# Product brief: six-axis teaching robot arm

**Who and why**
- Vocational schools buy this through public tenders. Students learn to program and maintain an industrial robot on it, so it must have six real axes and take real mistakes.
- 120 a year.
- Middle price class: price is scored in the tender, but so are robustness and repair.

**Work**
- Payload 6 kg at the tool flange, gripper included. Its centre lies up to 100 mm ahead of the flange and 50 mm aside.
- The flange reaches 750 mm out from the waist axis.
- With the tool pointing straight down, the fingertips pick from a table level with the foot, out to 500 mm.
- The waist turns through at least 270°, to serve tables on both sides.
- Speed: at least 60°/s on the three main axes and 120°/s on the wrist axes.
- Repeatability ±0.2 mm.
- An air-driven gripper holds 20 mm round bars and 20 mm blocks, up to 1 kg.

**Fits into**
- Floor plates with four M12 anchors on a 335 mm circle.
- Footprint within 420 × 420 mm, plugs not counted.
- Mass at most 70 kg.
- Tool flange to ISO 9409-1-50-4-M6.
- 220 V three-phase, 1.8 kW of motors. Air at 0.5 MPa, at times 0.6.
- The controller stands in its own cabinet. Power, signals and air all enter at the base and follow the arm through its full travel.

**Students and technicians**
- The arm holds itself and its load when power fails.
- If a main axis runs away, the arm itself stops it.
- A school technician can change the motor of a main axis without separating the arm's links.
- Indoor classrooms and workshops.

## Design

## What the load asks of each axis

The worst pose has the upper arm 60° forward, the wrist at the height of the elbow axis and the tool level. The load's centre is then 0.95 m from the shoulder: 60 N × 0.95 m = 57 N·m. The links' own weight, from estimated masses, adds about 85 N·m.

| Axis | Must hold | Drive gives, rated / peak | Brake holds | Speed |
|---|---|---|---|---|
| 1 waist | no weight | 114 / 340 N·m | 180 N·m | 90°/s |
| 2 shoulder | about 140 | 230 / 690 | 387 | 70°/s |
| 3 elbow | about 65 | 95 / 285 | 150 | 90°/s |
| 4 roll | 18 | 24 / 70 | 40 | 150°/s |
| 5 bend | 18 | 22 / 54 | 39 | 150°/s |
| 6 twist | 3 | 7.8 / 23 | 24 | 200°/s |

Rated torque is motor × ratio × efficiency; for the shoulder, 2.4 × 121 × 0.8 = 232 N·m. Axis 6 is limited by its reducer. The waist only accelerates: about 10 kg·m² at full stretch, rotor not counted, reaches 90°/s in 0.14 s at rated torque.

## Where the axes lie

The shoulder axis crosses the waist axis 400 mm above the floor. The upper arm is 345 mm long and the forearm 350 mm. The three wrist axes meet in one point, which keeps the kinematics simple enough to teach.

| Choice | Taken | Rejected |
|---|---|---|
| Shoulder drive | 750 W and a cycloidal reducer, 121:1 | 400 W gives 1.27 × 121 × 0.8 = 123 N·m, under the 140 needed, so the arm would need a balancer |
| Forearm height | 145 mm above the elbow axis, roll motor over the elbow drum | In line, the motor must clear the Ø150 drum, and everything moves 131 mm forward |
| Cables past the roll axis | Through a hollow motor | Outside, they would wind through 300° round a Ø120 collar: 314 mm of slack swinging near students |
| Bend motor | Inside the forearm, with a belt | On its axis it would stick out nearly 60 mm beyond the forearm's side |
| Large links | Aluminium sand castings | The base from solid starts as a 68 kg block; in iron it gains more than 10 kg and the arm passes 70 kg |

## Joints

**Waist.** The motor hangs shaft up inside a pedestal and drives a size 32 strain-wave set. A 55 × 120 × 15 crossed roller bearing carries the turret.

**Shoulder.** The reducer's own main bearings carry the upper arm. Twelve M8 screws on a Ø96 circle pass torque by friction: 12 × 17 kN × 0.15 × 48 mm = 1,470 N·m, twice the peak. Steel washers spread each screw's force to 124 MPa on the casting.

**Elbow.** A size 32 strain-wave unit sits in the drum. Motor and drum turn with the elbow plate. A long hub passes through the plate and bolts to the arm with eight M8: 560 N·m by friction against 285.

**Wrist.** Axis 4 runs in two 6812 bearings. A hard, ground tube inside the hollow rotor keeps the cables off the fast shaft. Axis 5 has a size 17 unit in one cheek of the fork and a support bearing on an axle from the other. Axis 6 has a size 14 unit, whose bearing carries the tool flange.

## When a student's program runs away

On axes 1 to 3, a dog cast on the link passes a limit sensor 1 to 2° beyond the travel and meets a polyurethane pad at 5°. At the shoulder, peak drive and weight press with 830 N·m / 94 mm = 8.8 kN. The waist and elbow pads sit in steel blocks let into slots, so the slot takes the blow and the M10 only holds the block down. Axis 5 has two pads. Axes 4 and 6 have none, and rely on their absolute encoders.

## Pieces and how they are made

At 120 a year, patterns for sand casting pay; dies and moulds do not.

| Pieces | Material | Process and what it asks |
|---|---|---|
| Base, turret, upper arm, forearm | A356-T6 | Sand cast, heat-treated, then milled: draft of 1.2° or more, walls of 5 to 7 mm, windows that support the cores |
| Top plate, waist housing and flange, shoulder band and cover, motor ring, elbow drum and adapter, collar, input cap, wrist barrel and sleeve, twist motor's flange, gripper adapter | 6061-T6 | Turned, then drilled, the waist housing and barrel also milled; the cover's two registers are cut in one chucking |
| Waist hub, elbow hub, wrist disc | 7075-T6 | Turned |
| Elbow plate, roll housing, yoke, motor plate, fingers | 6061-T6 | Milled from plate, block or bar |
| Spindle, input shaft, tool flange; stop blocks | C45 | Turned; milled |
| Cable tube | Stainless 420 | Cut from tube, hardened, ground for a lip seal |
| Tube bush | Acetal | Turned |
| Connector panel; trunk bracket; arm caps | DC01; S235; 5052-H32 | Laser cut; the bracket is also bent |
| Belt cover | PA12 | Sintered from powder, no tool |
| Interface board | FR4 | Etched and assembled |

Motors with brakes and encoders, reducers, bearings, seals, belt, gripper, sensors, sockets and glands are bought.

## Getting wires and air to the hand

Three looms are made and tested on the bench, and join at plugs in the upper arm and the forearm.

- **Waist:** the trunk rolls as a U between pedestal and column. The anchor circle leaves the column only about 9 mm to grow, so the bend stays tight, at an estimated 48 mm radius. I treat this loom as a wear part; a life test must set when it is changed.
- **Shoulder and elbow:** a conduit runs round the shoulder, and a sleeved loop round the arm's head. The conduit flexes on an estimated 80 to 90 mm, where 94 is usual. That stays open: its path must widen to 94, or a conduit made for the tighter bend must replace it.
- **Roll:** the wires twist inside the tube and beyond both its ends. 150° over 265 mm is 566°/m, and the data pairs bear 573.
- **Bend:** a sleeved loop arches from forearm to wrist.

## Building and repairing it

The waist gear goes into the base from above and its motor from below. Turret, shoulder reducer and upper arm follow. The elbow is built on the bench and bolted to the arm; forearm and wrist then join it at the collar. The roll motor goes in with its wave generator, because the housing's Ø52 bore lets it pass. The base and elbow looms, bend motor, gripper, panel and belt cover come last.

A motor takes its brake with it, so the arm is propped first. The shoulder motor then comes off with four screws. The elbow motor hangs on the same flange as the waist's, and six M4 free it: the flange's Ø90 seat lets the Ø80 wave generator pass. Screwed straight to the adapter, the motor would come out only with it, and the adapter's twelve screws also hold the reducer to the drum. For the waist motor the robot is unbolted and laid down; six M4 then free it, and the turret stays on. Laying down some 63 kg takes a hoist. A swivelling M8 eye, rated for side pull and packed with the arm, screws into the top edge of the elbow plate, 0.94 m up; the centre of mass lies at an estimated 0.48 m. With the upper arm leaning back 4° the robot hangs some 7° askew, and the pull passes 60 mm from the elbow axis: 37 N·m, where the brake holds 150.

## Check against the brief

| Target | Verdict |
|---|---|
| 6 kg, 100 mm ahead, 50 mm aside | Met for holding torque on every axis, heat aside; tightest at the bend, 18 of 22 N·m |
| Flange at 750 mm | Met: 851 mm |
| Table pick at 500 mm, tool down | Met: 565 mm |
| Waist 270° | Met: 300° |
| 60 and 120°/s | Met: 70 and 150°/s at the slowest axes |
| ±0.2 mm | To be tested. The elbow drive's peak is 285 N·m, and friction under the roll housing's four M8 holds 17 kN × 0.15 × 78 mm = 199 N·m. Dowels with 0.05 mm of play would let the housing shift, by 0.6 mm at the flange, and the arm would have to be zeroed again. So the plate's dowel holes go through it and are reamed together with the housing's, for a press fit in both. The dowels take the other 86 N·m over 43 mm: 2.0 kN each, or 71 MPa. Plate and housing are replaced as a pair |
| 20 mm work, 1 kg | Met: faces close from 24 to 10 mm; 200 N × 0.2 friction is four times 1 kg |
| Anchors, tool flange | Met: four Ø14 holes for M12 on Ø335; four M6 and a Ø6 pin on Ø50, with a Ø63 pilot and a Ø31.5 recess |
| 420 mm footprint | Met: Ø376 |
| 70 kg | Budget 55.5 kg; adding up the pieces I expect nearer 63. To be weighed |
| 220 V, 1.8 kW; air | Met: the six motors add up to 1,800 W; the gripper closes with 200 N at 0.5 MPa and 240 N at 0.6 |
| Holds without power | Met for the arm by its brakes, to be tested for work in the gripper. The bend brake sits before the belt: if the belt breaks, the wrist drops. Belted wrists are commonly built so; the manual has the belt checked before each term and changed every three years, and keeps hands from under the wrist. The gripper has no spring, so by itself it keeps its grip only while the cabinet keeps the air on. The cabinet's valve therefore stays put without current, and a piloted check valve behind it locks the closing side. A hand slide valve in that hose, at the arm's foot, shuts it off and vents it to free a caught finger. As the full grip is four times what 1 kg needs, it lasts until the locked air has sunk from 0.5 to 0.125 MPa. How long that takes is to be tested |
| Runaway stopped | Missed at the shoulder, to be tested at the waist and elbow. I estimate 140 MPa at the root of the shoulder's dog under a steady 8.8 kN; the castings, T6-treated, yield at 165. But an elastic pad doubles a push that runs into it, to 17.6 kN and 280 MPa, and the arm's speed adds more: the dog needs a thicker root, worked out for the full blow. It must grow into the arm's hollow, as the pillars pass 2 mm from the arm's face |
| Supply from the base through full travel | Met in routing; loom life to be tested. The twist margin at axis 4 is 1%, if the twist spreads evenly, and no stop guards it. Before release the axis needs a stop, and its wires a longer free length or data pairs that bear more twist |
| Motor change on main axes | Met: at the shoulder and elbow with the arm propped, at the waist with the robot laid down |
| Middle price | Not costed: quotes for drives, castings and machining at 120 a year have to be added up and set against the tender's price class |
| Indoor classrooms and workshops | The outer motors' plugs and the limit sensors are IP67. Heat isn't shown: the waist, bend and twist motors sit shut in the arm's housings, so the torque they can hold there has to be worked out with their maker |

Three changes are not in the model that follows yet, and hold up the release: the shoulder dog's thicker root, axis 4's stop with more twist margin for its wires, and the shoulder conduit's wider path or its replacement.

design.py (build123d, millimetres) builds the pieces and their assembly, and ends with product, the parts list, where each made piece names the folder of its shop programs. Its other words: bodies: what moves as one, the first standing still; joins: how the copies of a body hold; joints: a tree, each at 0 in the pose drawn; couples: gears, screws, belts and cables; order: each copy with the way it comes from, and how far; show: about six seconds of the product at work; stands: false if it is held, hung or bolted down; mounted: what a wall, door or bench holds; yearly: how many are made in a year; spec: the ratings, loads, sizes and flows of such a product; drives: what moves each axis; tools: tool points with their payload; unit: two parts of one bought reducer or screw; harnesses: wires and cables with their ends, holds and runs, cut to length; tolerances: datums, sizes and fits that matter, by piece. Part 1 of 5:

FILE: design.py
"""Six-axis teaching robot for 6 kg, with a pneumatic parallel gripper."""

import functools
import math
from bisect import bisect
from dataclasses import dataclass
from itertools import accumulate

from build123d import *


# ---------------------------------------------------------------- Standards and hole patterns

FIT, LARGE_FIT = 0.04, 0.12  # come off the spigots of made pieces, under and from 100 across
PIN_PLAY = 0.05  # in the hole that slips over a dowel
LIGHT_PRESS, PRESS, LARGE_PRESS = 0.01, 0.02, 0.03  # come off the seats: of miniature bearings; of dowels and rings under 50; of larger rings
SLIDE = 0.02  # comes off the closest spigots, and a shaft on which an inner ring floats or is bonded
RUN = 0.06  # running play inside bought units
LEAD_IN = 0.5
EDGE_BREAK, CAST_BREAK = 0.3, 0.5  # come off the cut edges that a hand meets, of wrought pieces and of castings; milled ones are drawn square
DRAFT = 1.2
SLOPE = math.tan(math.radians(DRAFT))
POINT = 140  # drill point
PITCH = {3: 0.5, 4: 0.7, 5: 0.8, 6: 1, 8: 1.25, 10: 1.5, 12: 1.5, 16: 1.5, 25: 1.5, 32: 1.5, 60: 1.5}  # from M12 up: gland and ring nut threads
CLEARANCE = {3: 3.4, 4: 4.5, 5: 5.5, 6: 6.6, 8: 9, 10: 11, 12: 14}
COUNTERBORE = {3: 6.5, 4: 8, 5: 10, 6: 11, 8: 14, 10: 17.5}
CAP_HEAD = {3: (5.5, 2.5), 4: (7, 3), 5: (8.5, 4), 6: (10, 5), 8: (13, 6), 10: (16, 8)}  # ISO 4762: head, key
BUTTON_HEAD = {3: (5.7, 1.65, 2), 4: (7.6, 2.2, 2.5)}  # ISO 7380: head, height, key
ARM_WASHER = (8.4, 16, 1.6)  # ISO 7089, 300 HV
KEY = {8: (2, 0.8), 14: (5, 2), 19: (6, 2.5), 30: (4, 1.5)}  # by shaft: width, height above it; DIN 6885, and a low key on the hollow shaft
CORD, CORD_ROOM, CORD_WIDTH = 1.5, 1.2, 2.3  # O-rings, squeezed 20%, and their grooves
FACE_SEAL, CARRIER_SEAL, MOTOR_SEAL = 110, 60, 73  # bores of the O-rings at the motor plates of axes 1 to 3, under the upper arm and the roll motor
ZERO_MARK = (2, 0.4)  # across, deep
FROM_BELOW = (Align.CENTER, Align.CENTER, Align.MIN)
CENTRE = ((0, 0),)


@dataclass(frozen=True)
class Holes:
    """Like holes in one face of a piece. "out" points out of their mouths."""

    kind: str  # "clear", "drill", "tap" or "ream"
    size: float
    mouths: tuple
    out: tuple
    depth: float
    through: bool = True
    sink: float = 0  # depth of the counterbore

    @property
    def d(self):
        return CLEARANCE[self.size] if self.kind == "clear" else self.size

    @property
    def drill_d(self):
        if self.kind == "tap":
            return round(self.size - PITCH[self.size], 1)
        return round(self.size) - 0.2 if self.kind == "ream" else self.d

    @property
    def drill_depth(self):
        return self.depth + (2 * PITCH[self.size] if self.kind == "tap" else 1 if self.kind == "ream" else 0)

    def seats(self, place):
        """Where the heads of their screws bear, once the piece stands at its place."""
        return [place * Plane(mouth, z_dir=self.out).location * Pos(0, 0, -self.sink) for mouth in self.mouths]


@dataclass(frozen=True)
class Pattern:
    """Screws or pins of one size. The pieces that they join each take their holes from it, from a mouth's height to an end's."""

    size: float
    spots: tuple

    def holes(self, kind, mouth, end, through=True, sink=0, plane=Plane.XY):
        mouths = tuple(tuple(plane.from_local_coords((x, y, mouth))) for x, y in self.spots)
        return Holes(kind, self.size, mouths, tuple(plane.z_dir * math.copysign(1, mouth - end)), abs(mouth - end), through, sink)

    def clear(self, mouth, end, **more):
        return self.holes("clear", mouth, end, **more)

    def tapped(self, mouth, end, through=False, **more):
        return self.holes("tap", mouth, end, through, **more)

    def reamed(self, mouth, end, through=False, play=0, **more):
        return Pattern(self.size + play, self.spots).holes("ream", mouth, end, through, **more)


def polar(radius, angle):
    return radius * math.cos(math.radians(angle)), radius * math.sin(math.radians(angle))


def on_circle(size, d, count, start=0):
    return Pattern(size, tuple(polar(d / 2, start + k * 360 / count) for k in range(count)))


def on_grid(size, xs, ys):
    return Pattern(size, tuple((x, y) for x in xs for y in ys))


def at_places(size, places):
    return Pattern(size, tuple((place.position.X, place.position.Y) for place in places))


def facing(radius, angle, z):
    """A plane that looks outward from a circle about z, with its x along that axis."""
    return Plane((*polar(radius, angle), z), (0, 0, 1), (*polar(1, angle), 0))


def zero_mark(face):
    """One of two dots that stand side by side when a wrist axis is at zero. They tell the motor's turn; its encoder knows the angle within that turn."""
    return Pattern(ZERO_MARK[0], CENTRE).holes("drill", LEAD_IN, -ZERO_MARK[1], False, plane=face)


# ---------------------------------------------------------------- Bought drives


@dataclass(frozen=True)
class Connector:
    """A motor's socket and its plug. The round ones are sealed, screwed together, and clamp their cable."""

    name: str
    width: float
    height: float = 0
    thread: float = 0
    length: float = 0  # of the plug


SEALED = (Connector("M17 7", 21, thread=17, length=52), Connector("M12 8", 15, thread=12, length=40))  # power, encoder
ENCLOSED = (Connector("Micro-Fit 2x3", 13, 10), Connector("Micro-Fit 2x4", 16, 10))  # latched, inside the castings
SOCKET_DEPTH, COUPLING, COUPLING_PITCH = 12, 6, 1


@dataclass(frozen=True)
class Servo:
    """AC servo motor: flange face on z = 0, shaft along +z; stator, brake and encoder follow each other along -z."""

    name: str
    frame: float
    pilot: float
    circle: float
    screw: float
    shaft: float
    shaft_length: float
    flange: float
    stator: float
    brake: float
    encoder: float
    grams: float
    connectors: tuple = ()  # none if it comes with its cables
    mouths: tuple = ()  # of their sockets
    end_screw: float = 0
    bore: float = 0
    cap: float = 0  # across the encoder, if that is narrower than the frame

    @property
    def bolts(self):
        return on_circle(self.screw, self.circle, 4, 45)

    @property
    def holes(self):
        return self.bolts.clear(-self.flange, 0)

    @property
    def length(self):
        return self.stator + self.brake + self.encoder

    @property
    def sockets(self):
        """Connector, mouth and the part that carries it."""
        return [(connector, mouth, "motor stator" if mouth.origin.Z > -self.stator else "encoder") for connector, mouth in zip(self.connectors, self.mouths)]


@dataclass(frozen=True)
class StrainWave:
    """Strain wave reducer: input face on z = 0, output face at z = length. With a body it has its own crossed roller bearing."""

    name: str
    ratio: int
    cup: float
    flange_d: float
    flange: float
    body_d: float
    length: float
    boss_d: float
    boss: float
    bore: float
    bolts: Pattern
    output: Pattern
    grams: float
    hub: tuple  # of the wave generator: diameter, from, to; measured from the motor's face
    cam: tuple  # from, to

    @property
    def register(self):
        return self.cup + 16


PILOT_HEIGHT, PILOT_SEAT = 2.5, 3
REGISTER = 2  # length of the spigots that centre a motor's flange in its reducer
WAIST_MOTOR = Servo("short AC servo motor 400 W 220 V 1.27 N m, 24 V brake 1.5 N m, absolute encoder", 60, 50, 70, 5, 14, 30, 8, 78, 30, 22, 1500,
                    ENCLOSED, tuple(Plane((38, y, -68), (0, 1, 0), (1, 0, 0)) for y in (-10, 10)), 5)
SHOULDER_MOTOR = Servo("AC servo motor 750 W 220 V 2.4 N m, 24 V brake 3.2 N m, absolute encoder", 80, 70, 90, 6, 19, 35, 10, 108, 52, 40, 3200,
                       SEALED, tuple(Plane(mouth, (0, 1, 0), (0, 0, 1)) for mouth in ((-52, -4, -95), (-49, 14, -172))), 5)
ELBOW_MOTOR = Servo("AC servo motor 400 W 220 V 1.27 N m, 24 V brake 1.5 N m, absolute encoder", 60, 50, 70, 5, 14, 30, 8, 112, 46, 28, 1700,
                    SEALED, tuple(Plane(mouth, (0, 1, 0), (0, 0, 1)) for mouth in ((-42, 7, -99), (-39, -9, -164))), 5)
ROLL_MOTOR = Servo("hollow-shaft AC servo motor 100 W 220 V 0.32 N m, 24 V brake 0.4 N m, absolute encoder, shaft seal", 80, 70, 90, 5, 30, 28, 7, 46, 20, 16, 1100,
                   SEALED, tuple(Plane(mouth, (0, 0, 1), (0, -1, 0)) for mouth in ((-52, 4, -29), (-49, 2, -73))), bore=22)
BEND_MOTOR = Servo("flat AC servo motor 100 W 220 V 0.32 N m, 24 V brake 0.39 N m, absolute encoder", 60, 50, 70, 4, 8, 20, 6, 38, 22, 17, 790,
                   ENCLOSED, (Plane((34.5, -10, -12), (0, 1, 0), (0, 0, 1)), Plane((-2, -25, -68.5), (0, 0, 1), (1, 0, 0))), cap=44)
TWIST_MOTOR = Servo("short AC servo motor 50 W 220 V 0.16 N m, 24 V brake 0.3 N m, absolute encoder, shaft seal, with cables", 40, 30, 46, 3, 8, 20, 5.5, 36, 17, 13, 400,
                    end_screw=3)

WAIST_GEAR = StrainWave("strain wave reducer set, size 32, 120:1", 120, 82, 110, 20, 0, 44, 52, 9, 26,
                        on_circle(5, 100, 12, 15), on_circle(8, 40, 8), 890, (24, 4, 33), (18, 30))
ELBOW_GEAR = StrainWave("strain wave reducer unit, size 32, 100:1, with crossed roller bearing", 100, 82, 138, 12, 113, 57, 80, 18, 26,
                        on_circle(6, 125, 12, 15), on_circle(8, 55, 8), 2500, (24, 4, 33), (18, 30))
ROLL_GEAR = StrainWave("strain wave reducer set, size 20, 100:1, hollow", 100, 51, 70, 10, 0, 31.5, 38, 4, 21,
                       on_circle(3, 62, 12, 15), on_circle(4, 30, 8), 280, (38, 4, 24), (13, 20))
BEND_GEAR = StrainWave("strain wave reducer unit, size 17, 100:1, with crossed roller bearing", 100, 44, 79, 8, 63, 35, 38, 10, 10,
                       on_circle(4, 71, 8, 22.5), on_circle(5, 27, 6), 520, (16, 13, 26), (13, 20))
TWIST_GEAR = StrainWave("strain wave reducer unit, size 14, 80:1, with crossed roller bearing", 80, 36, 73, 7, 56, 29, 31, 7, 11,
                        on_circle(4, 65, 8, 22.5), on_circle(4, 23, 6), 370, (14, 5, 22), (8, 14))

# Cycloidal reducer of the shoulder, size 40
CYCLOID = "cycloidal reducer, size 40, 121:1, with angular contact main bearings"
CYCLOID_RATIO = 121
CYCLOID_D, CYCLOID_PILOT, CYCLOID_BORE, CYCLOID_PINS = 190, 160, 134, 126
CYCLOID_FLANGE, CYCLOID_CASE, CYCLOID_LENGTH = (13, 37), 61, 65
CYCLOID_WEB, CYCLOID_GEARS, CYCLOID_DISCS, CYCLOID_PLATE = 7, (8.5, 15.5), (18, 30), 42
CYCLOID_CENTRE, CRANK_RADIUS, CRANK_D, CRANK_GEAR_D, POST_D, POST_RADIUS = 36, 36, 20, 54, 30, 41
PINION_D, PINION_HUB = 18, 30
CYCLOID_BOLTS, CYCLOID_OUTPUT = on_circle(8, 175, 16, 11.25), on_circle(8, 96, 12, 15)

# Bearings and lip seals: bore, outside, width
WAIST_BEARING, ROLL_BEARING, INPUT_BEARING, WRIST_BEARING = (55, 120, 15), (60, 78, 10), (8, 22, 7), (20, 42, 12)
ROLL_SEAT, INPUT_SEAT, WRIST_SEAT = ROLL_BEARING[1] - LARGE_PRESS, INPUT_BEARING[1] - LIGHT_PRESS, WRIST_BEARING[1] - PRESS
INPUT_JOURNAL, WRIST_JOURNAL = INPUT_BEARING[0] - SLIDE, WRIST_BEARING[0] - SLIDE
WAIST_RACE, SHIELD_RECESS = 87, 0.4
WAIST_INNER_BOLTS, WAIST_OUTER_BOLTS = on_circle(5, 65, 8, 22.5), on_circle(5, 105, 8, 22.5)
INPUT_SEAL, PINION_SEAL, ROLL_SEAL = (24, 35, 7), (30, 42, 7), (20, 26, 4)

# ---------------------------------------------------------------- Axes and pose

SHOULDER_HEIGHT, ARM_LENGTH, ELBOW_OFFSET, FOREARM_LENGTH = 400, 345, 145, 350
ARM_LEAN, FOREARM_RISE, PANEL_BEARING = 18, 17, 135
WAIST_TRAVEL, SHOULDER_TRAVEL, ELBOW_TRAVEL, ROLL_TRAVEL, BEND_TRAVEL, TWIST_TRAVEL = 150, 60, 60, 150, 90, 180  # each way

# Frames. Those of the axes have z along the axis: across the arm to the far side, or along it to the tool.
ACROSS, FORWARD, OVER = Rot(-90, 0, 0), Rot(0, -90, 0), Rot(180, 0, 0)
AXIS_1 = Rot(0, 0, PANEL_BEARING)
AXIS_2 = Pos(0, 0, SHOULDER_HEIGHT) * ACROSS
ARM = AXIS_2 * Rot(0, 0, ARM_LEAN - 90)
ELBOW = Pos((ARM * Pos(ARM_LENGTH, 0, 0)).position) * Rot(0, FOREARM_RISE, 0)
AXIS_3 = ELBOW * ACROSS
AXIS_4 = ELBOW * Pos(0, 0, ELBOW_OFFSET) * FORWARD
AXIS_5 = ELBOW * Pos(-FOREARM_LENGTH, 0, ELBOW_OFFSET) * ACROSS
AXIS_6 = AXIS_4 * Pos(0, 0, FOREARM_LENGTH)

# ---------------------------------------------------------------- Stops, sensors and cable fittings

# On axes 1 to 3 a dog, cast on the link, passes over a limit sensor 1 to 2 degrees beyond the range, and meets a buffer at 5
# The drives' peaks, with the weight, press with 4.8, 8.8 and 5.5 kN. A runaway waist adds its 15 J, and strikes with 15.5 kN.
DOG_SPREAD, DOG_CLEAR = 25, 6  # of its flanks, each way; over the face that carries the sensors
BUFFER, BUFFER_SEAT, BUFFER_RISE = (20, 10), 2, 13
BUFFER_PROUD = BUFFER[1] - BUFFER_SEAT
STOP_BLOCK, STOP_SLOT, SLOT_CORNER = (22, 28, 24), 3.5, 6  # its slot takes the blow, and its screw holds it down
STOP_REACH = STOP_BLOCK[1] / 2 + BUFFER_PROUD
STOP_SEATS = [Plane((0, way * (STOP_REACH - BUFFER[1]), BUFFER_RISE), (1, 0, 0), (0, way, 0)) for way in (1, -1)]
STOP_BLOCK_HOLES = {"screw": Pattern(10, CENTRE).clear(STOP_BLOCK[2], -STOP_SLOT, sink=10.5)}
SENSOR_WIDTH, SENSOR_HEIGHT, SENSOR_TAIL, SENSOR_FOOT, SENSOR_SCREW, SENSOR_LEAD = 8, 4.5, 14, 3, 8, 4.5  # the last: its eye before the buffer
TRUNK_D, CONDUIT_D, ARM_BUNDLE_D, WRIST_BUNDLE_D, HOSES_D = 17, 25, 15, 11, 8
CLIP_WALL, CLIP_WIDTH, CLIP_TAB, CLIP_REACH = 1.5, 14, 2, 6.5
HOLDER_WALL, HOLDER_WIDTH = 5, 26  # of the conduit's holder on the arm
TIE_MOUNT, TIE_SLOT = (8, 4), (3, 1.5, 3)  # wide, high; wide, from, to
SPACER_LENGTH, POST_LENGTH, STUD = 30, 60, 8  # of the spacers that carry clips
BEND_THREAD, BEND_RADIUS, BEND_COLLAR, BEND_OUTLET = 32, 34, 6, 14  # the conduit's swivel elbow
GLAND_THREAD, GLAND_SEAT = 6, 22
# Glands: thread, bore as tightened, height. Up to axis 3 they are split, like the swivel elbow, and close round a loom whose plugs have passed the tapped hole.
BUNDLE_GLAND, SHOULDER_GLAND, LOOP_GLAND, MOTOR_GLAND, LEAD_GLAND = (32, ARM_BUNDLE_D, 24), (25, 8.5, 24), (16, 9.5, 20), (16, 6, 20), (12, 3, 16)


def stop_holes(blocks, sensors, face, depth=0, through=False, plane=Plane.XY):
    holes = {"sensors": at_places(3, [place * Pos(SENSOR_SCREW, 0) for place in sensors]).tapped(face, face - 7, plane=plane)}
    return {**holes, "stops": at_places(10, blocks).tapped(face - STOP_SLOT, face - depth, through)} if blocks else holes


def tie_hole(place):
    """For the screw of the tie mount that stands at a place."""
    return Pattern(3, ((SENSOR_SCREW, 0),)).tapped(0, -6, plane=Plane(place))


def either_side(x, y):
    """Two places, mirrored in x, whose own x points outward."""
    return [Pos(x, y), Pos(-x, y) * Rot(0, 0, 180)]


def clip_eye(d, wall=CLIP_WALL):
    """From a cable clip's screw to the middle of its eye, which runs along x."""
    return Pos(0, d / 2 + wall + CLIP_REACH, d / 2 + wall)


# ---------------------------------------------------------------- Base and waist

FOOT_D, FOOT_HEIGHT, FOOT_EDGE = 376, 20, 3
FOOT_RELIEF, FOOT_RELIEF_DEPTH, ANCHOR_BOSS = (298, 360), 13, 36
COLUMN_D, COLUMN_HEIGHT, COLUMN_WALL = 284, 226, 5  # diameter at the top
FLOOR, FLOOR_CORNER = (3, 16), 9  # the trunk rolls in the round corner
PEDESTAL_D, PEDESTAL_HEIGHT, PEDESTAL_BORE, PEDESTAL_SHELF = 160, 142, 120, 16
PEDESTAL_WINDOW, PEDESTAL_WINDOW_HEIGHT, PEDESTAL_WINDOW_ANGLE = (60, 56), 72, 60
# Half-round ribs inside the pedestal, between its screws, feed the shelf from the floor as the casting freezes
FEED_RIBS = on_circle(18, 154, 3, 20)
PANEL_X, PANEL_HEIGHT, PANEL_SIZE, PANEL_SHEET, PANEL_RIM, PANEL_WALL, PANEL_CORNER = 158, 112, (170, 176), 3, 12, 7, 8
CAST_RADIUS = 4
PANEL_FACE = Plane((PANEL_X, 0, PANEL_HEIGHT), (0, 1, 0), (1, 0, 0))
PANEL_BOLTS = on_grid(4, (-79, 79), (-76, 0, 76))
# The trunk's clips and the earth screws face the panel's window
BOSS_D, PEDESTAL_FACE, PEDESTAL_BOSS = 18, Plane.YZ.offset(90), 16
LOWER_CLIP = Pos(-26, 48) * Rot(0, 0, 190)
EARTH_POINTS = [Pos(y, 100) for y in (0, -22, 22)]  # from the supply, to the links, to the panel
PEDESTAL_BOLTS = Pattern(8, on_circle(8, 138, 9).spots[1:])  # the stop has the ninth place
BASE_HOLES = {"anchors": on_circle(12, 335, 4, 45).clear(0, FOOT_HEIGHT),
              "pedestal": PEDESTAL_BOLTS.tapped(PEDESTAL_HEIGHT, PEDESTAL_HEIGHT - PEDESTAL_SHELF, True),
              "bosses": at_places(5, [LOWER_CLIP, *EARTH_POINTS]).tapped(0, -11, plane=PEDESTAL_FACE),
              "panel": PANEL_BOLTS.tapped(0, -PANEL_WALL, True, plane=PANEL_FACE)}

SOCKET_SPOTS, SOCKET_SHELL, SOCKET_FLANGE, SOCKET_PITCH, SOCKET_HEIGHTS = ((27, -49), (-26, -49)), 44.5, 51, 39.7, (-12, 3, 20)  # MIL-DTL-5015, shell 28
SOCKET_BOLTS = on_grid(3, (-SOCKET_PITCH / 2, SOCKET_PITCH / 2), (-SOCKET_PITCH / 2, SOCKET_PITCH / 2))
SIGNAL_SPOT, AIR_SPOTS, EARTH_SPOT, EARTH_STUD = (-63, -29), ((-63, -49), (-63, -67)), (63, -66), (5, 10)
PANEL_CLIP = Pos(63, -40) * Rot(0, 180, 0)  # on a post: it takes the trunk's pull off the solder joints
BOARD_SIZE, BOARD_THICKNESS, BOARD_RISE, BOARD_STANDOFF = (130, 56), 1.6, 8, 8
CELL_HOLDER, HOLDER_PEGS, PEG_HOLE = (6, 8.5), ((2.75, 6), (49.23, -6)), 2.64  # Keystone 2460
BOARD_BOLTS, BOARD_HOLE = on_grid(3, (-60, 0, 60), (-23, 23)), 3.2
PANEL_HOLES = {"base": PANEL_BOLTS.clear(PANEL_SHEET, 0),
               "shells": Pattern(SOCKET_SHELL + 1, SOCKET_SPOTS).holes("drill", PANEL_SHEET, 0),
               "sockets": Pattern(3, tuple((x + u, y + v) for x, y in SOCKET_SPOTS for u, v in SOCKET_BOLTS.spots)).tapped(PANEL_SHEET, 0, True),
               "ports": Pattern(12.3, (SIGNAL_SPOT, *AIR_SPOTS)).holes("drill", PANEL_SHEET, 0),
               "post": at_places(5, [PANEL_CLIP]).tapped(PANEL_SHEET, 0, True),
               "earth": Pattern(EARTH_STUD[0], (EARTH_SPOT,)).holes("drill", PANEL_SHEET, 0),
               "board": Pattern(3, tuple((x, y + BOARD_RISE) for x, y in BOARD_BOLTS.spots)).tapped(PANEL_SHEET, 0, True)}

TOP_PLATE_FLOOR, TOP_PLATE_HEIGHT, TOP_PLATE_WELL, SPIGOT = 14, 16, 112, 4
WAIST_MOTOR_TURN = Rot(0, 0, PEDESTAL_WINDOW_ANGLE)
# The motor hangs on a flange whose seat passes the wave generator: all three come out downward through the open pedestal
WAIST_FLANGE_D, WAIST_FLANGE_RIM, WAIST_FLANGE_WELL, WAIST_FLANGE_SEAT, WAIST_FLANGE_STEP, WAIST_FLANGE_NOSE = 110, 8, 83, 90, 6, 79
WAIST_FLANGE_BOLTS = on_circle(4, 102, 6, 30)
WAIST_FLANGE_HOLES = {"motor": WAIST_MOTOR.bolts.tapped(0, 9.5, plane=Plane(WAIST_MOTOR_TURN)), "plate": WAIST_FLANGE_BOLTS.clear(-WAIST_FLANGE_RIM, 0)}
# Grease goes in at the middle of the turret, down through hub and cup, and out by a plug behind the panel
GREASE_WAY, DRAIN_LEVEL = 5, 9


def grease_port(d, bore, angle, z):
    """A radial way from a rim to a bore, tapped for a nipple or plug."""
    face = facing(d / 2, angle, z)
    return {"way": Pattern(GREASE_WAY, CENTRE).holes("drill", 0, (bore - d) / 2 - 1, False, plane=face), "thread": Pattern(6, CENTRE).tapped(0, -8, plane=face)}


DRAIN_HOLES = grease_port(PEDESTAL_D, WAIST_FLANGE_SEAT, 0, DRAIN_LEVEL)
TOP_PLATE_HOLES = {"flange": WAIST_FLANGE_BOLTS.tapped(0, 9.5),
                   "gear": WAIST_GEAR.bolts.tapped(TOP_PLATE_FLOOR, 4.5),
                   "pedestal": PEDESTAL_BOLTS.clear(TOP_PLATE_HEIGHT, 0)}
WAIST_HOUSING_HEIGHT, WAIST_HOUSING_SEAT, WAIST_HOUSING_STEP, WAIST_HOUSING_BORE = 51, 47, 25, 92
WAIST_STOPS, WAIST_DOG = [Pos(71.5, 0)], (63, 105)
WAIST_SENSORS = [Pos(61, way * (STOP_REACH + SENSOR_LEAD)) for way in (1, -1)]
WAIST_HOUSING_HOLES = {"pedestal": PEDESTAL_BOLTS.clear(WAIST_HOUSING_HEIGHT, 0, sink=31),
                       "bearing": WAIST_OUTER_BOLTS.tapped(WAIST_HOUSING_SEAT, WAIST_HOUSING_SEAT - 12),
                       **stop_holes(WAIST_STOPS, WAIST_SENSORS, WAIST_HOUSING_HEIGHT, 25)}
HOUSING_TIE, TOP_PLATE_TIE = (facing(PEDESTAL_D / 2, -14, z).location * Rot(0, 0, 90) * Pos(-SENSOR_SCREW, 0) for z in (20, 8))
HUB_D, HUB_HEIGHT, HUB_SHOULDER, HUB_SHOULDER_D, HUB_SPIGOT = 108, 32, 20, 80, 24
TURRET_CIRCLE = 92
TURRET_BOLTS = Pattern(8, tuple(polar(TURRET_CIRCLE / 2, side + angle) for side in (0, 180) for angle in range(-56, 57, 28)))
TURRET_PIN = on_circle(6, TURRET_CIRCLE, 1, -90)
WAIST_HUB_HOLES = {"gear": WAIST_GEAR.output.clear(HUB_HEIGHT, 0, sink=11),
                   "bearing": WAIST_INNER_BOLTS.clear(HUB_HEIGHT, HUB_SHOULDER, sink=5.5),
                   "turret": TURRET_BOLTS.tapped(HUB_HEIGHT, HUB_SHOULDER + 1, True),
                   "grease": Pattern(GREASE_WAY, CENTRE).holes("drill", HUB_HEIGHT + SPIGOT, -SPIGOT),
                   "pin": TURRET_PIN.reamed(HUB_HEIGHT, HUB_HEIGHT - 7, play=-PRESS)}
WAIST_GEAR_Z = PEDESTAL_HEIGHT + TOP_PLATE_FLOOR
WAIST_HOUSING_Z = PEDESTAL_HEIGHT + TOP_PLATE_HEIGHT
HUB_Z = WAIST_GEAR_Z + WAIST_GEAR.length
TURRET_Z = HUB_Z + HUB_HEIGHT

# ---------------------------------------------------------------- Turret and shoulder

TURRET_D, TURRET_TOP, TURRET_SKIRT, TURRET_WALL, TURRET_EDGE = 312, 23, -10, 7, 7  # heights from the hub's face
TURRET_BOSS, TURRET_RIB, TURRET_RIB_FOOT, SKIRT_EDGE, PAD = 110, 7, 4, 1.5, 2
UPRIGHT_RADIUS, UPRIGHT_Y, UPRIGHT_SKIN = 108, (62, 82), 2
DRUM_SEAT, UPRIGHT_STEP = 254, 190  # the near face is machined within the first, the far face above the second
UPRIGHT_AXIS = Plane(Pos(0, 0, -TURRET_Z) * AXIS_2)
# Under the disc a solid bed joins the hub to the wall, and two haunches under the drum brace the wall on it
TURRET_BED = ((55, -30), (90, -15), (102, 98), (50, 92))
DOG_ROOT = ((40, 17), (114, 35))  # half of the pad that joins the dog to hub and rib. The runaway bends its root with 46 MPa
HAUNCH_X, HAUNCH = 78, (20, 68, 88)  # thick, reach, high
PILLAR_D, PILLAR_X, PILLAR_Y, SHOULDER_DOG = 25, 94, 97.5, (66, 105)  # the pillars carry the buffers, and the dog grows out of the arm's boss
PILLAR_SEATS = [Pos(way * PILLAR_X, PILLAR_Y, UPRIGHT_AXIS.origin.Z + STOP_REACH - BUFFER[1]) for way in (1, -1)]
SHOULDER_SENSORS = either_side(84, -STOP_REACH - SENSOR_LEAD)
TURRET_ELBOW = Pos(-108, -25, TURRET_TOP + PAD) * Rot(0, 0, -22)
TURRET_GLAND, TURRET_EARTH = Pos(-118, 17, TURRET_TOP + PAD), Pos(-122, 44, TURRET_TOP + PAD)
TURRET_LEAD = Pos(130, -4, TURRET_TOP + PAD)
TURRET_DOG = Rot(0, 0, PANEL_BEARING + 180) * Pos(0, 0, WAIST_HOUSING_Z + WAIST_HOUSING_HEIGHT + DOG_CLEAR - TURRET_Z)
TURRET_PORTS = ((TURRET_ELBOW, BEND_THREAD), (TURRET_GLAND, SHOULDER_GLAND[0]), (TURRET_LEAD, LEAD_GLAND[0]))
# Screwed tie mounts carry the sensors' leads down both flanks of the wall, and on two bosses under the disc
FLANK_TIES = [Plane((side * (UPRIGHT_RADIUS + SLOPE * drop), 76, UPRIGHT_AXIS.origin.Z - drop), (0, -1, 0), (side, 0, SLOPE)).location
              for side in (1, -1) for drop in (6, 84)]
RIB_TIES = [Rot(0, 0, angle) * Pos(116, 0, TURRET_RIB_FOOT) * Rot(0, 0, 15) * OVER for angle in (30, 75)]
PORT_RIM = 12  # a gland's boss is this much wider than its thread
# The bracket brings the trunk's upper clip down to the panel's window, and aims the rolling loop up and inward
BRACKET_PLACE, BRACKET_SIZE, BRACKET_SHEET, BRACKET_BOLTS = AXIS_1 * Pos(103, 0) * Rot(0, 0, -10) * OVER, (28, 32, 66), 4, on_grid(5, (21,), (-9, 9))
UPPER_CLIP = Plane((BRACKET_SHEET, 0, BRACKET_SIZE[2] - 9), (0, *polar(-1, -24)), (1, 0, 0))
BRACKET_TIE = Plane((BRACKET_SHEET, 0, 22), (0, 0, -1), (1, 0, 0))
BRACKET_HOLES = {"turret": BRACKET_BOLTS.clear(BRACKET_SHEET, 0), "clip": Pattern(5, CENTRE).tapped(0, -BRACKET_SHEET, True, plane=UPPER_CLIP),
                 "tie mount": Pattern(3, ((SENSOR_SCREW, 0),)).tapped(0, -BRACKET_SHEET, True, plane=BRACKET_TIE)}
HIGH_BOLTS = tuple(spot for spot in CYCLOID_BOLTS.spots if spot[1] < UPRIGHT_AXIS.origin.Z - UPRIGHT_STEP)
TURRET_HOLES = {"hub": TURRET_BOLTS.clear(TURRET_TOP, 0, sink=8.5),
                "pin": TURRET_PIN.reamed(0, 10, play=PIN_PLAY),
                "nipple": Pattern(6, CENTRE).tapped(SPIGOT + 1, TURRET_TOP, True),
                "bracket": BRACKET_BOLTS.tapped(0, -10, plane=Plane(BRACKET_PLACE)),
                **{f"M{size}": at_places(size, [place]).tapped(TURRET_TOP - TURRET_WALL, TURRET_TOP + PAD, True) for place, size in TURRET_PORTS},
                "earth": Pattern(5, CENTRE).tapped(0, -11, plane=Plane(TURRET_EARTH)),
                "reducer, above": Pattern(CYCLOID_BOLTS.size, HIGH_BOLTS).tapped(*UPRIGHT_Y, True, plane=UPRIGHT_AXIS),
                "reducer, below": Pattern(CYCLOID_BOLTS.size, tuple(spot for spot in CYCLOID_BOLTS.spots if spot not in HIGH_BOLTS)).tapped(
                    UPRIGHT_Y[0], UPRIGHT_Y[0] + 17, plane=UPRIGHT_AXIS),
                **stop_holes((), SHOULDER_SENSORS, UPRIGHT_Y[1], plane=UPRIGHT_AXIS)}

DRUM_D, BAND_WIDTH, COVER_RIM, COVER_EDGE = 250, 46, 16, 2
BAND_BORE, BAND_WEB, COVER_PLATE, COVER_BOSS, COVER_DISH, COVER_BORE = 224, 6, 6, (172, 23), 142, 60
COVER_SEAL, COVER_SEAL_ROOM, COVER_GAP = (144, 3), 2.4, 0.3  # the O-ring on the reducer's end face, and the gap that it spans
BAND_Y = UPRIGHT_Y[0] - BAND_WIDTH
COVER_Y = BAND_Y - COVER_RIM
CYCLOID_Y = UPRIGHT_Y[0] - BAND_WEB - CYCLOID_FLANGE[1]
COVER_BOLTS, RING_BOLTS = on_circle(6, 236, 8, 22.5), on_circle(5, 100, 6)
BAND_HOLES = {"cover": COVER_BOLTS.tapped(0, 13), "reducer": CYCLOID_BOLTS.clear(BAND_WIDTH - BAND_WEB, BAND_WIDTH)}
COVER_HOLES = {"band": COVER_BOLTS.clear(0, COVER_RIM, sink=6.5), "ring": RING_BOLTS.clear(COVER_PLATE, 0)}
# Grease ways through the cover's rim: a nipple below, the vent's plug above
COVER_INLET, COVER_VENT = (grease_port(DRUM_D, COVER_DISH, angle, COVER_PLATE + 3) for angle in (100, 260))
RING_D, RING_THICKNESS = 124, 14
RING_Y = COVER_Y - RING_THICKNESS
RING_HOLES = {"motor": SHOULDER_MOTOR.bolts.tapped(0, 9.5), "cover": RING_BOLTS.tapped(RING_THICKNESS, 4.5)}

# ---------------------------------------------------------------- Upper arm: x toward the elbow, y backward, z outward from its inner face

ARM_Y, ARM_WALL, ARM_PARTING, ARM_FULLNESS = 112, 5.5, 30, (4, 6)
ARM_HUB, ARM_HEAD = 82, 52
ARM_ROWS = [(x, front, back, 0, thick, ARM_FULLNESS, ARM_PARTING) for x, front, back, thick in (
    (-ARM_HUB, -ARM_HUB, ARM_HUB, 76), (10, -ARM_HUB, ARM_HUB, 76), (60, -70, 81, 78), (130, -46, 80, 82), (200, -38, 81, 87),
    (270, -44, 80, 87), (335, -52, 56, 62), (ARM_LENGTH + ARM_HEAD, -ARM_HEAD, ARM_HEAD, 52))]
ARM_ENDS = {"start": (ARM_HUB, "z"), "end": (ARM_HEAD, "z")}
ARM_FOOT = CYCLOID_Y + CYCLOID_LENGTH - ARM_Y
ARM_PAD, ARM_WEB, ARM_BOSS_D, ARM_PAD_D = -3, 13, 140, 86
ARM_WELLS = ((0, 116, 142, 77), (ARM_LENGTH, 74, 94, 54))  # over the screws: x, opening, rim, height of the rim
ARM_RIM, CAP_SHEET = 14, 2
ARM_WINDOW, ARM_WINDOW_AT, ARM_WINDOW_CORNER = (126, 62), (210, 15), 24
ARM_CLIP = Pos(157, 59, ARM_PAD) * Rot(0, 0, -58) * OVER
ARM_GLAND = Plane((260, -47, ARM_PARTING), (1, 0, 0), (0, -1, 0))
ARM_GLAND_WALL = 14
ELBOW_DOG, STOP_GAP = (48, 67), 26  # the gap is that to the elbow plate
ARM_DOGS = ((Pos(0, 0, UPRIGHT_Y[1] + DOG_CLEAR - ARM_Y), SHOULDER_DOG, STOP_REACH), (Pos(ARM_LENGTH, 0, DOG_CLEAR - STOP_GAP) * Rot(0, 0, 180), ELBOW_DOG, 0))
ARM_BOSS_TOP, ARM_RIBS = 12, ((60, 115), (277, 289))  # a rib runs from flank to flank behind each dog, between these x
# Behind the window, where two looms meet: an earth screw for each, and the post of a clip
ARM_BOSS_LEVEL = 70
ARM_EARTHS, ARM_POST = [Pos(x, y, ARM_BOSS_LEVEL) * OVER for x, y in ((234, 30), (230, -3))], Pos(203, 26, ARM_BOSS_LEVEL) * Rot(0, 0, 55) * OVER
HEAD_PLANE = Plane((ARM_LENGTH, 0, 0))
CAP_BOLTS = [on_circle(4, (opening + rim) / 2 + 1, 4, 45) for _, opening, rim, _ in ARM_WELLS]
ELBOW_HUB_SPIGOT = 36
# The M8 screws, at 17 kN on steel washers, press the casting with 124 MPa. At a friction of 0.15 they pass 1470 and 560 N m, twice the drives' peaks;
# held to the 85 MPa of an untreated casting, they would still pass 1010 and 385.
ARM_HOLES = {"shoulder": CYCLOID_OUTPUT.clear(ARM_FOOT + ARM_WEB, ARM_FOOT),
             "elbow": ELBOW_GEAR.output.clear(ARM_PAD + ARM_WEB, ARM_PAD, plane=HEAD_PLANE),
             **{f"cap {k}": bolts.tapped(top, top - 8, plane=Plane((x, 0, 0))) for k, (bolts, (x, _, _, top)) in enumerate(zip(CAP_BOLTS, ARM_WELLS))},
             "clip": at_places(5, [ARM_CLIP]).tapped(ARM_PAD, ARM_BOSS_TOP, True),
             "bosses": at_places(5, [*ARM_EARTHS, ARM_POST]).tapped(ARM_BOSS_LEVEL, ARM_BOSS_LEVEL + 11),
             "gland": Pattern(BUNDLE_GLAND[0], CENTRE).tapped(0, -ARM_GLAND_WALL - 3, True, plane=ARM_GLAND)}

# ---------------------------------------------------------------- Elbow

ELBOW_D, ELBOW_FACE_Y, ADAPTER_THICKNESS, ADAPTER_STEP = 150, -35, 15, (141, 4)
ELBOW_GEAR_Y = ELBOW_FACE_Y + ADAPTER_THICKNESS
PLATE_Y, PLATE_THICKNESS, PLATE_BORE, PLATE_EDGE = 61, 25, 100, 1
ELBOW_DRUM_LENGTH, ELBOW_DRUM_BELT, ELBOW_DRUM_WAIST, ELBOW_DRUM_LIP, ELBOW_DRUM_BORE, SEAM = PLATE_Y - ELBOW_GEAR_Y, 40, 143, 4, 92, 0.5
DRUM_GROOVE = (145, 4)  # at the seam between adapter and drum: across, wide
DRUM_BOLTS = Pattern(6, tuple(spot for k, spot in enumerate(on_circle(6, 128, 10, 90).spots) if k not in (3, 7)))  # the stops have those two places
ADAPTER_HOLES = {"drum": ELBOW_GEAR.bolts.clear(0, ADAPTER_THICKNESS, sink=7), "flange": WAIST_FLANGE_BOLTS.tapped(0, 9.5)}
ELBOW_DRUM_HOLES = {"gear": ELBOW_GEAR.bolts.tapped(ELBOW_GEAR.flange, ELBOW_GEAR.flange + 12),
                    "plate": DRUM_BOLTS.tapped(ELBOW_DRUM_LENGTH, ELBOW_DRUM_LENGTH - 14)}
ELBOW_HUB_Y = ELBOW_GEAR_Y + ELBOW_GEAR.length
ELBOW_HUB_D, ELBOW_HUB_LENGTH = 76, ARM_Y + ARM_PAD - ELBOW_HUB_Y
ELBOW_HUB_HOLES = {"through": ELBOW_GEAR.output.clear(ELBOW_HUB_LENGTH, 0)}

# The plate lies in the frame of axis 3: x backward, -y up, z = 0 its near face.
PLATE_CORNERS, PLATE_CORNER = ((75, -156), (52, -198), (-106, -198), (-132, -170), (-132, -116)), 10
# The angle at which its front edge meets the round end
PLATE_TANGENT = math.degrees(math.atan2(*PLATE_CORNERS[-1][::-1]) - math.acos(ELBOW_D / 2 / math.hypot(*PLATE_CORNERS[-1]))) % 360
PLATE_HOLE, PLATE_HOLE_PITCH, PLATE_CORNER_HOLE = 32, 46, (46, -169)
PLATE_WINDOWS = [(PLATE_CORNER_HOLE[0] - k * PLATE_HOLE_PITCH, PLATE_CORNER_HOLE[1]) for k in range(4)] + [
    (PLATE_CORNER_HOLE[0], PLATE_CORNER_HOLE[1] + k * PLATE_HOLE_PITCH) for k in (1, 2)]
PLATE_POCKET, PLATE_POCKET_DEPTH = ((-120, -143), (-60, -143), (-60, -56), (-93, -56), (-120, -118)), 19
PLATE_GLAND = Pos(-4, -91, PLATE_THICKNESS)
PLATE_CLIP, PLATE_EARTH = Pos(64, -56, 0) * OVER, Pos(22, -96, 0) * OVER
PLATE_EYE = Plane((-69, PLATE_CORNERS[1][1], PLATE_THICKNESS / 2), (1, 0, 0), (0, -1, 0))  # in the top edge: the eye that lifts the arm
ELBOW_STOPS, ELBOW_SENSORS = [Pos(way * 63, -STOP_REACH) for way in (1, -1)], either_side(60, SENSOR_LEAD)
PLATE_TIES = [Pos(69, -48) * Rot(0, 0, 145), Pos(-66, -47) * Rot(0, 0, 28), Pos(19, -63) * Rot(0, 0, 90)]

# Axis 4: stations are measured forward from axis 3; x is up, y toward the plate.
ROLL_MOTOR_AT, ROLL_HOUSING_LENGTH, COLLAR_D, COLLAR_LENGTH = 26, 30, 120, 48
ROLL_FOOT, ROLL_WEB, ROLL_STEP, ROLL_BORE, COLLAR_SPIGOT = (-72, 4), 10, 22, 52, 90  # the wave generator passes the bore
ROLL_ROUND, ROLL_HEEL = (-165, 75), 42  # the angles between which the housing is round; where its foot begins
FOOT_SCREWS, FOOT_PINS = (-64, -44, -24, -6), ((-54, -9), (-15, 9))
COLLAR_AT = ROLL_MOTOR_AT + ROLL_HOUSING_LENGTH
FOOT_X = -(ROLL_MOTOR_AT + ROLL_HOUSING_LENGTH / 2)
ROLL_FOOT_BOLTS = Pattern(8, tuple((FOOT_X, -ELBOW_OFFSET - up) for up in FOOT_SCREWS))
ROLL_FOOT_PINS = Pattern(6, tuple((FOOT_X + aside, -ELBOW_OFFSET - up) for up, aside in FOOT_PINS))
PLATE_HOLES = {"drum": DRUM_BOLTS.clear(PLATE_THICKNESS, 0, sink=7),
               "housing": ROLL_FOOT_BOLTS.clear(PLATE_THICKNESS, 0, sink=11),
               "pins": ROLL_FOOT_PINS.reamed(0, PLATE_THICKNESS, True, -PRESS),  # together with the housing's
               "lifting eye": Pattern(8, CENTRE).tapped(0, -18, plane=PLATE_EYE),
               "gland": at_places(BUNDLE_GLAND[0], [PLATE_GLAND]).tapped(PLATE_THICKNESS, 0, True),
               "spacer": at_places(5, [PLATE_CLIP]).tapped(0, 10),
               "earth": at_places(5, [PLATE_EARTH]).tapped(0, 11),
               **stop_holes(ELBOW_STOPS, ELBOW_SENSORS + PLATE_TIES, PLATE_THICKNESS, PLATE_THICKNESS, True)}
PLATE_FROM_HOUSING = Plane((AXIS_4 * Pos(0, 0, ROLL_MOTOR_AT)).inverse() * AXIS_3 * Pos(0, 0, PLATE_Y))
COLLAR_BOLTS = Pattern(5, tuple(polar(53, angle) for angle in (20, 70, 160, 200, 250, 290)))
ROLL_HOUSING_HOLES = {"motor": ROLL_MOTOR.bolts.tapped(0, 11),
                      "collar": COLLAR_BOLTS.clear(0, ROLL_HOUSING_LENGTH, sink=10),
                      "gear": ROLL_GEAR.bolts.tapped(ROLL_WEB, ROLL_WEB - 4.75),
                      "foot": ROLL_FOOT_BOLTS.tapped(0, -13, plane=PLATE_FROM_HOUSING),
                      "pins": ROLL_FOOT_PINS.reamed(0, -10, play=-PRESS, plane=PLATE_FROM_HOUSING)}
ROLL_GREASE_HOLES = [Pattern(6, CENTRE).tapped(LEAD_IN, -17, plane=facing(COLLAR_D / 2, angle, ROLL_STEP + 0.5)) for angle in (225, 45)]  # inlet, vent
COLLAR_SHOULDER, COLLAR_SHOULDER_D, COLLAR_MOUTH = (12, 28), 73, 103
COLLAR_HOLES = {"housing": COLLAR_BOLTS.tapped(0, 12), "mark": zero_mark(facing(COLLAR_D / 2, -90, COLLAR_LENGTH - 3))}
RING_NUT = (72, 8)  # sets the preload of the two roll bearings
SPINDLE_AT, SPINDLE_THREAD, SPINDLE_RELIEF, SPINDLE_FLANGE, SPINDLE_FLANGE_D = 50, 5.5, (57.6, 8), (46, 55), 101
SPINDLE_SHOULDER_D, SPINDLE_CUP, SPINDLE_WEB, SPINDLE_BORE, SPINDLE_SPIGOT = 65, 54, (16, 37), 52, 64
SPINDLE_SEAT = COLLAR_AT + COLLAR_SHOULDER[1] + ROLL_BEARING[2] - SPINDLE_AT
SPINDLE_GEAR_FACE = ROLL_MOTOR_AT + ROLL_WEB + ROLL_GEAR.length - SPINDLE_AT
TUBE_D, TUBE_BORE, TUBE_LENGTH, TUBE_EDGE, TUBE_TAPER = 20, 18, 148, 0.3, 1.2  # the taper leads the lip seal on
BUSH_D, BUSH_FLANGE, BUSH_NECK, BUSH_LENGTH, BUSH_PLAY, BUSH_BOLTS = 52, 4, 35, 15, 0.2, on_circle(3, 43, 3)
BUSH_HOLES = {"encoder": BUSH_BOLTS.clear(BUSH_FLANGE, 0)}
FOREARM_BOLTS = on_circle(5, 88, 8, 22.5)
SPINDLE_HOLES = {"forearm": FOREARM_BOLTS.clear(*SPINDLE_FLANGE, sink=5), "gear": ROLL_GEAR.output.tapped(SPINDLE_GEAR_FACE, SPINDLE_GEAR_FACE + 8)}

# ---------------------------------------------------------------- Forearm, in the frame of axis 5: x backward, -y up, z to the far side

FOREARM_HALF, FOREARM_SIDE, FOREARM_EDGE, BELT_COVER_EDGE = 44, 55, 5, 13
FOREARM_END = FOREARM_LENGTH - SPINDLE_AT - SPINDLE_FLANGE[1]
NECK_D, NECK_X = 118, 184
NECK_ROWS = ((NECK_X, 2 * FOREARM_HALF, 2 * FOREARM_SIDE, (FOREARM_EDGE, BELT_COVER_EDGE)), (194, 96, 111, (20, 25)), (204, 110, 115, (43, 45)),
             (214, NECK_D - 2, NECK_D - 1, (57, 57)))  # x, height, width, near and far corners
FORK_GAP, FORK_ROOT, FORK_CORNER = (-36, -3), 36, 9
DECK_Z, DECK, FOREARM_WALL, BAY_X, BAY_OPENING = 21, 15, 5, (54, 180), 31.5
NECK_ROOM = ((BAY_X[1] - 5, 70, 54, -20, 8), (190, 76, 68, -14, 14), (202, 92, 98, 0, 34),
             (216, 104, 104, 0, 51), (228, 70, 70, 0, 34))  # x, height, width, middle, corner
BELT_CENTRES, BELT_WIDTH, BELT_THICKNESS = 105, 9, 1.3  # HTD 330-3M
PULLEY_D, PULLEY_TEETH, PULLEY_FLANGE, PULLEY_LENGTH, PULLEY_GROOVE = 37.44, 40, 42, 13, 1.9
MOTOR_PLATE, MOTOR_PLATE_WEB, MOTOR_PLATE_FEET, MOTOR_PLATE_SPAN, BELT_TAKE_UP = (60, 81), 6, 9, 61, 4
MOTOR_PLATE_BOLTS = on_grid(4, (-16, 16), (-36, 36))
BELT_COVER_BOLTS = on_grid(4, (50, 176), (-36, 36))
BELT_COVER_WALL, BELT_COVER_BOSS = 2.5, 13
DISC_D, DISC_THICKNESS, DISC_BOLTS = 78, 5, on_circle(3, 64, 4)
DISC_PILOT, DISC_PILOT_LENGTH, DISC_NECK = 48, 14, 26
FOREARM_GLAND = Plane((70, 0.5 - FOREARM_HALF, -20), (1, 0, 0), (0, -1, 0))
FOREARM_CLIP, FOREARM_EARTH = Pos(157, -11, -37) * Rot(0, 0, -15), Pos(169, -22, -37)  # a spacer lifts the clip to axis 4
FOREARM_FACE = Plane((FOREARM_END, 0, 0), (0, 1, 0), (1, 0, 0))
WRIST_BUFFER, WRIST_BUFFER_FLOOR = (18, 8), 39  # the yoke meets them at 92 degrees, and the drive's peak presses them in by 1 of 1.7
WRIST_BUFFER_SEATS = [Plane((27, way * WRIST_BUFFER_FLOOR, 8.5), (1, 0, 0), (0, way, 0)) for way in (1, -1)]
FOREARM_MARKS = [zero_mark(Plane((FOREARM_END - 3, 0, -NECK_D / 2), z_dir=(0, 0, -1))), zero_mark(facing(FOREARM_HALF - SLOPE * (40 - DECK_Z), 180, -40))]
FOREARM_HOLES = {"gear": BEND_GEAR.bolts.tapped(DECK_Z, DECK_Z - 11),
                 "plate": MOTOR_PLATE_BOLTS.tapped(DECK_Z, DECK_Z - 11.5, plane=Plane((BELT_CENTRES, 0, 0))),
                 "cover": BELT_COVER_BOLTS.tapped(DECK_Z, DECK_Z - 8),
                 "bosses": at_places(5, [FOREARM_CLIP, FOREARM_EARTH]).tapped(FOREARM_CLIP.position.Z, FOREARM_CLIP.position.Z - 11),
                 "disc": DISC_BOLTS.tapped(-FOREARM_SIDE, 8 - FOREARM_SIDE),
                 "spindle": FOREARM_BOLTS.tapped(0, -12, plane=FOREARM_FACE),
                 "gland": Pattern(LOOP_GLAND[0], CENTRE).tapped(0, -GLAND_THREAD, True, plane=FOREARM_GLAND)}
BELT_COVER_HOLES = {"forearm": BELT_COVER_BOLTS.clear(FOREARM_SIDE, DECK_Z, sink=5)}
MOTOR_PLATE_HOLES = {"motor": BEND_MOTOR.bolts.tapped(MOTOR_PLATE_WEB, 0, True)}
INPUT_CAP, INPUT_BOSS, INPUT_SHOULDER_D, INPUT_COLLAR, INPUT_END, KEY_LENGTH = 8, 28, 20, (10.4, 11, 13), 24, 8
# The outer bearing stands in a nose that reaches into the pulley. It takes 1.8 times the belt's 90 N, and lasts 55 000 h at full speed
INPUT_NOSE = 4
INPUT_KEYS, INPUT_REBATE = (-8.4, 18.5), (62, 4.5)  # the rebate keeps the screw heads under the belt
INPUT_CAP_HOLES = {"gear": BEND_GEAR.bolts.clear(INPUT_REBATE[1], INPUT_CAP)}
INPUT_SHAFT_HOLES = {"end": Pattern(3, CENTRE).tapped(INPUT_END, INPUT_END - 7)}

# ---------------------------------------------------------------- Wrist and gripper

LUG_RADIUS, LUG_ROUND, LUG_NECK, LUG_ROOT, LUG_WEB, LUG_HEAD_ROOM, LUG_WELL = 27, 105, 13, 8.5, 8, 6, 37
LUG_FACE = DECK_Z + BEND_GEAR.flange - BEND_GEAR.length  # the floor of the recess that centres it on the reducer
LUG_Z = (-33, LUG_FACE + 1.5)
LUG_SEAT = LUG_FACE - LUG_WEB - LUG_HEAD_ROOM
BARREL_D, BARREL_BORE, BARREL_AT, BARREL_LENGTH, YOKE_PLATE, YOKE_SPIGOT = 73, 54, 56, 69, 8, 2
YOKE_FACE = Plane(AXIS_5.inverse() * AXIS_6 * Pos(0, 0, BARREL_AT))
YOKE_BOLTS = Pattern(4, tuple(polar(31.5, 90 + way * angle) for way in (-1, 1) for angle in (19, 57, 95)))
YOKE_HOLES = {"gear": BEND_GEAR.output.clear(LUG_FACE - LUG_WEB, LUG_FACE), "barrel": YOKE_BOLTS.clear(-YOKE_PLATE, 0, sink=4, plane=YOKE_FACE),
              "mark": zero_mark(Plane((YOKE_PLATE - BARREL_AT - 2, 0, -BARREL_D / 2), z_dir=(0, 0, -1)))}
DISC_SHOULDER = LUG_SEAT - WRIST_BEARING[2] - 0.5 + FOREARM_SIDE  # from the forearm's near face
DISC_HOLES = {"forearm": DISC_BOLTS.clear(-DISC_THICKNESS, 0, sink=3), "puller": Pattern(8, CENTRE).tapped(-DISC_THICKNESS, 8)}
BARREL_FLAT, BARREL_GLAND_AT, BARREL_ANGLES = 34.5, 17, (14, 100)  # of the gland, and of the flat for earth screw and hose clip
BARREL_GLAND, BARREL_SIDE = (facing(BARREL_FLAT, angle, BARREL_GLAND_AT) for angle in BARREL_ANGLES)
BARREL_EARTH, BARREL_CLIP, BARREL_SLOT = Pos(0, 0), Pos(27, 0) * Rot(0, 0, -45), 31
BARREL_HOLES = {"yoke": YOKE_BOLTS.tapped(0, 10),
                "gear": TWIST_GEAR.bolts.tapped(BARREL_LENGTH, BARREL_LENGTH - 10),
                "gland": Pattern(MOTOR_GLAND[0], CENTRE).tapped(0, BARREL_BORE / 2 - BARREL_FLAT - 1.5, True, plane=BARREL_GLAND),
                "side": at_places(5, [BARREL_EARTH, BARREL_CLIP]).tapped(0, BARREL_BORE / 2 - BARREL_FLAT - 0.5, True, plane=BARREL_SIDE)}
MOTOR_FLANGE, BARREL_REGISTER = 5, (58, 2.5)
MOTOR_FLANGE_HOLES = {"motor": TWIST_MOTOR.bolts.tapped(0, MOTOR_FLANGE + REGISTER, True), "gear": TWIST_GEAR.bolts.clear(0, MOTOR_FLANGE)}
TWIST_MOTOR_AT = BARREL_AT + BARREL_LENGTH
TOOL_FLANGE_AT = TWIST_MOTOR_AT + MOTOR_FLANGE + TWIST_GEAR.length
SLEEVE_D, SLEEVE_BORE, SLEEVE_LENGTH, SLEEVE_WEB = 77, 73.5, 35, 5
SLEEVE_HOLES = {"gear": TWIST_GEAR.bolts.clear(TWIST_GEAR.flange + SLEEVE_WEB, TWIST_GEAR.flange), "mark": zero_mark(facing(SLEEVE_D / 2, -90, SLEEVE_LENGTH - 2.5))}

# Tool flange to ISO 9409-1-50-4-M6
TOOL_FLANGE_D, TOOL_FLANGE, TOOL_RECESS, TOOL_WEB = 63, 14.5, 31.5, 4  # the recess is 6.5 deep over the screws' heads
TOOL_PILOT = TOOL_FLANGE_D - SLIDE  # the middle of the standard's h8
TOOL_BOLTS, TOOL_PIN = on_circle(6, 50, 4, 45), on_circle(6, 50, 1)
TOOL_FLANGE_HOLES = {"gear": TWIST_GEAR.output.clear(TOOL_WEB, 0), "tool": TOOL_BOLTS.tapped(TOOL_FLANGE, 0, True),
                     "pin": TOOL_PIN.reamed(TOOL_FLANGE, TOOL_FLANGE - 7), "mark": zero_mark(facing(TOOL_PILOT / 2, -90, 8))}
TOOL_FACE_AT = TOOL_FLANGE_AT + TOOL_FLANGE
GRIPPER_ADAPTER_D, GRIPPER_ADAPTER, GRIPPER_SKIRT = 84, 11, 4
GRIPPER_AT = TOOL_FACE_AT + GRIPPER_ADAPTER
GRIPPER = "pneumatic parallel gripper cylinder with rack and pinion, bore 25, stroke 14, 0.5 MPa"
GRIPPER_SIZE, GRIPPER_FOOT, GRIPPER_PILOT = (54, 40, 62), (28, 66, 5), 20
GRIPPER_BOLTS = on_grid(5, (-7, 7), (-26.5, 26.5))
GRIPPER_ADAPTER_HOLES = {"flange": TOOL_BOLTS.clear(GRIPPER_ADAPTER, 0, sink=6.5), "gripper": GRIPPER_BOLTS.tapped(GRIPPER_ADAPTER, 0, True),
                         "pin": TOOL_PIN.reamed(GRIPPER_ADAPTER, 0, True, PIN_PLAY)}
GRIPPER_HOLES = {"foot": GRIPPER_BOLTS.clear(GRIPPER_FOOT[2], 0),
                 "ports": on_grid(5, (-18, -6), (-24,)).tapped(GRIPPER_SIZE[1] / 2, GRIPPER_SIZE[1] / 2 - 6, plane=Plane(ACROSS))}
JAW_STROKE, JAW_LENGTH, JAW_WIDTH, JAW_GUIDE, JAW_LEVELS, JAW_LUG = 7, 17, 12, 18, (44, 50, 57, 78), (9, 17)
FINGER_BOLTS = on_grid(3, (0,), (67, 74))
FINGER_WIDTH, FINGER_BACK, FINGER_CORNER, FINGER_VEE, FINGER_CRANK = 20, 24, 3.5, (16, 105), (JAW_LUG[1], 83)
FINGER_OUTLINE = ((JAW_LUG[1], 63), (FINGER_BACK, 63), (FINGER_BACK, 106), (19, 118), (12, 118), (12, 112), FINGER_VEE, (12, 98), (12, FINGER_CRANK[1]), FINGER_CRANK)
FINGER_HOLES = {"jaw": FINGER_BOLTS.clear(FINGER_BACK, JAW_LUG[1], sink=3, plane=Plane.YZ)}
JAW_HOLES = FINGER_BOLTS.tapped(JAW_LUG[1], JAW_LUG[0], True, plane=Plane.YZ)
FITTING = (9, 14, 4)  # push-in fitting: across, high, hose


# ---------------------------------------------------------------- Features


def half_section(corners, lead_in=LEAD_IN):
    """The sketch that a round piece is revolved from, through corners (diameter, z), with a lead-in on each outside edge."""
    points = [Vector(d / 2, z) for d, z in corners]
    triples = list(zip(points[-1:] + points[:-1], points, points[1:] + points[:1]))
    sense = math.copysign(1, sum(b.cross(c).Z for _, b, c in triples))
    outside = [b for a, b, c in triples if b.X > 0 and sense * (b - a).normalized().cross((c - b).normalized()).Z > 0.99
               and min((b - a).length, (c - b).length) > 2 * lead_in]
    with BuildSketch(Plane.XZ) as sketch:
        Polygon(*points[:: int(sense)], align=None)
        if lead_in and outside:
            chamfer([v for v in sketch.vertices() if any((Vector(v) - b).length < 1e-6 for b in outside)], lead_in)
    return sketch.sketch


def turn(corners, lead_in=LEAD_IN, mode=Mode.ADD):
    revolve(half_section(corners, lead_in), Axis.Z, mode=mode)


def ring(bore, d, z0, z1):
    """Corners of a plain ring or disc."""
    return [(bore, z0), (d, z0), (d, z1), (bore, z1)]


def race(d, z, depth, way=1):
    """Corners of the V race of a crossed roller bearing, rising (way 1) or falling."""
    return [(d, z - way * depth), (d + 2 * depth, z), (d, z + way * depth)]


def cord_step(d, z, way):
    """Corners of the step for an O-ring at the mouth of a bore, from the bore out to the face. The metal lies toward way."""
    return [(d, z + way * CORD_ROOM), (d + 2 * CORD_WIDTH, z + way * CORD_ROOM), (d + 2 * CORD_WIDTH, z)]


def face_groove(bore, z):
    """The groove for an O-ring in the face at z."""
    turn(ring(bore, bore + 2 * CORD_WIDTH, z - CORD_ROOM, z + CORD_ROOM), 0, Mode.SUBTRACT)
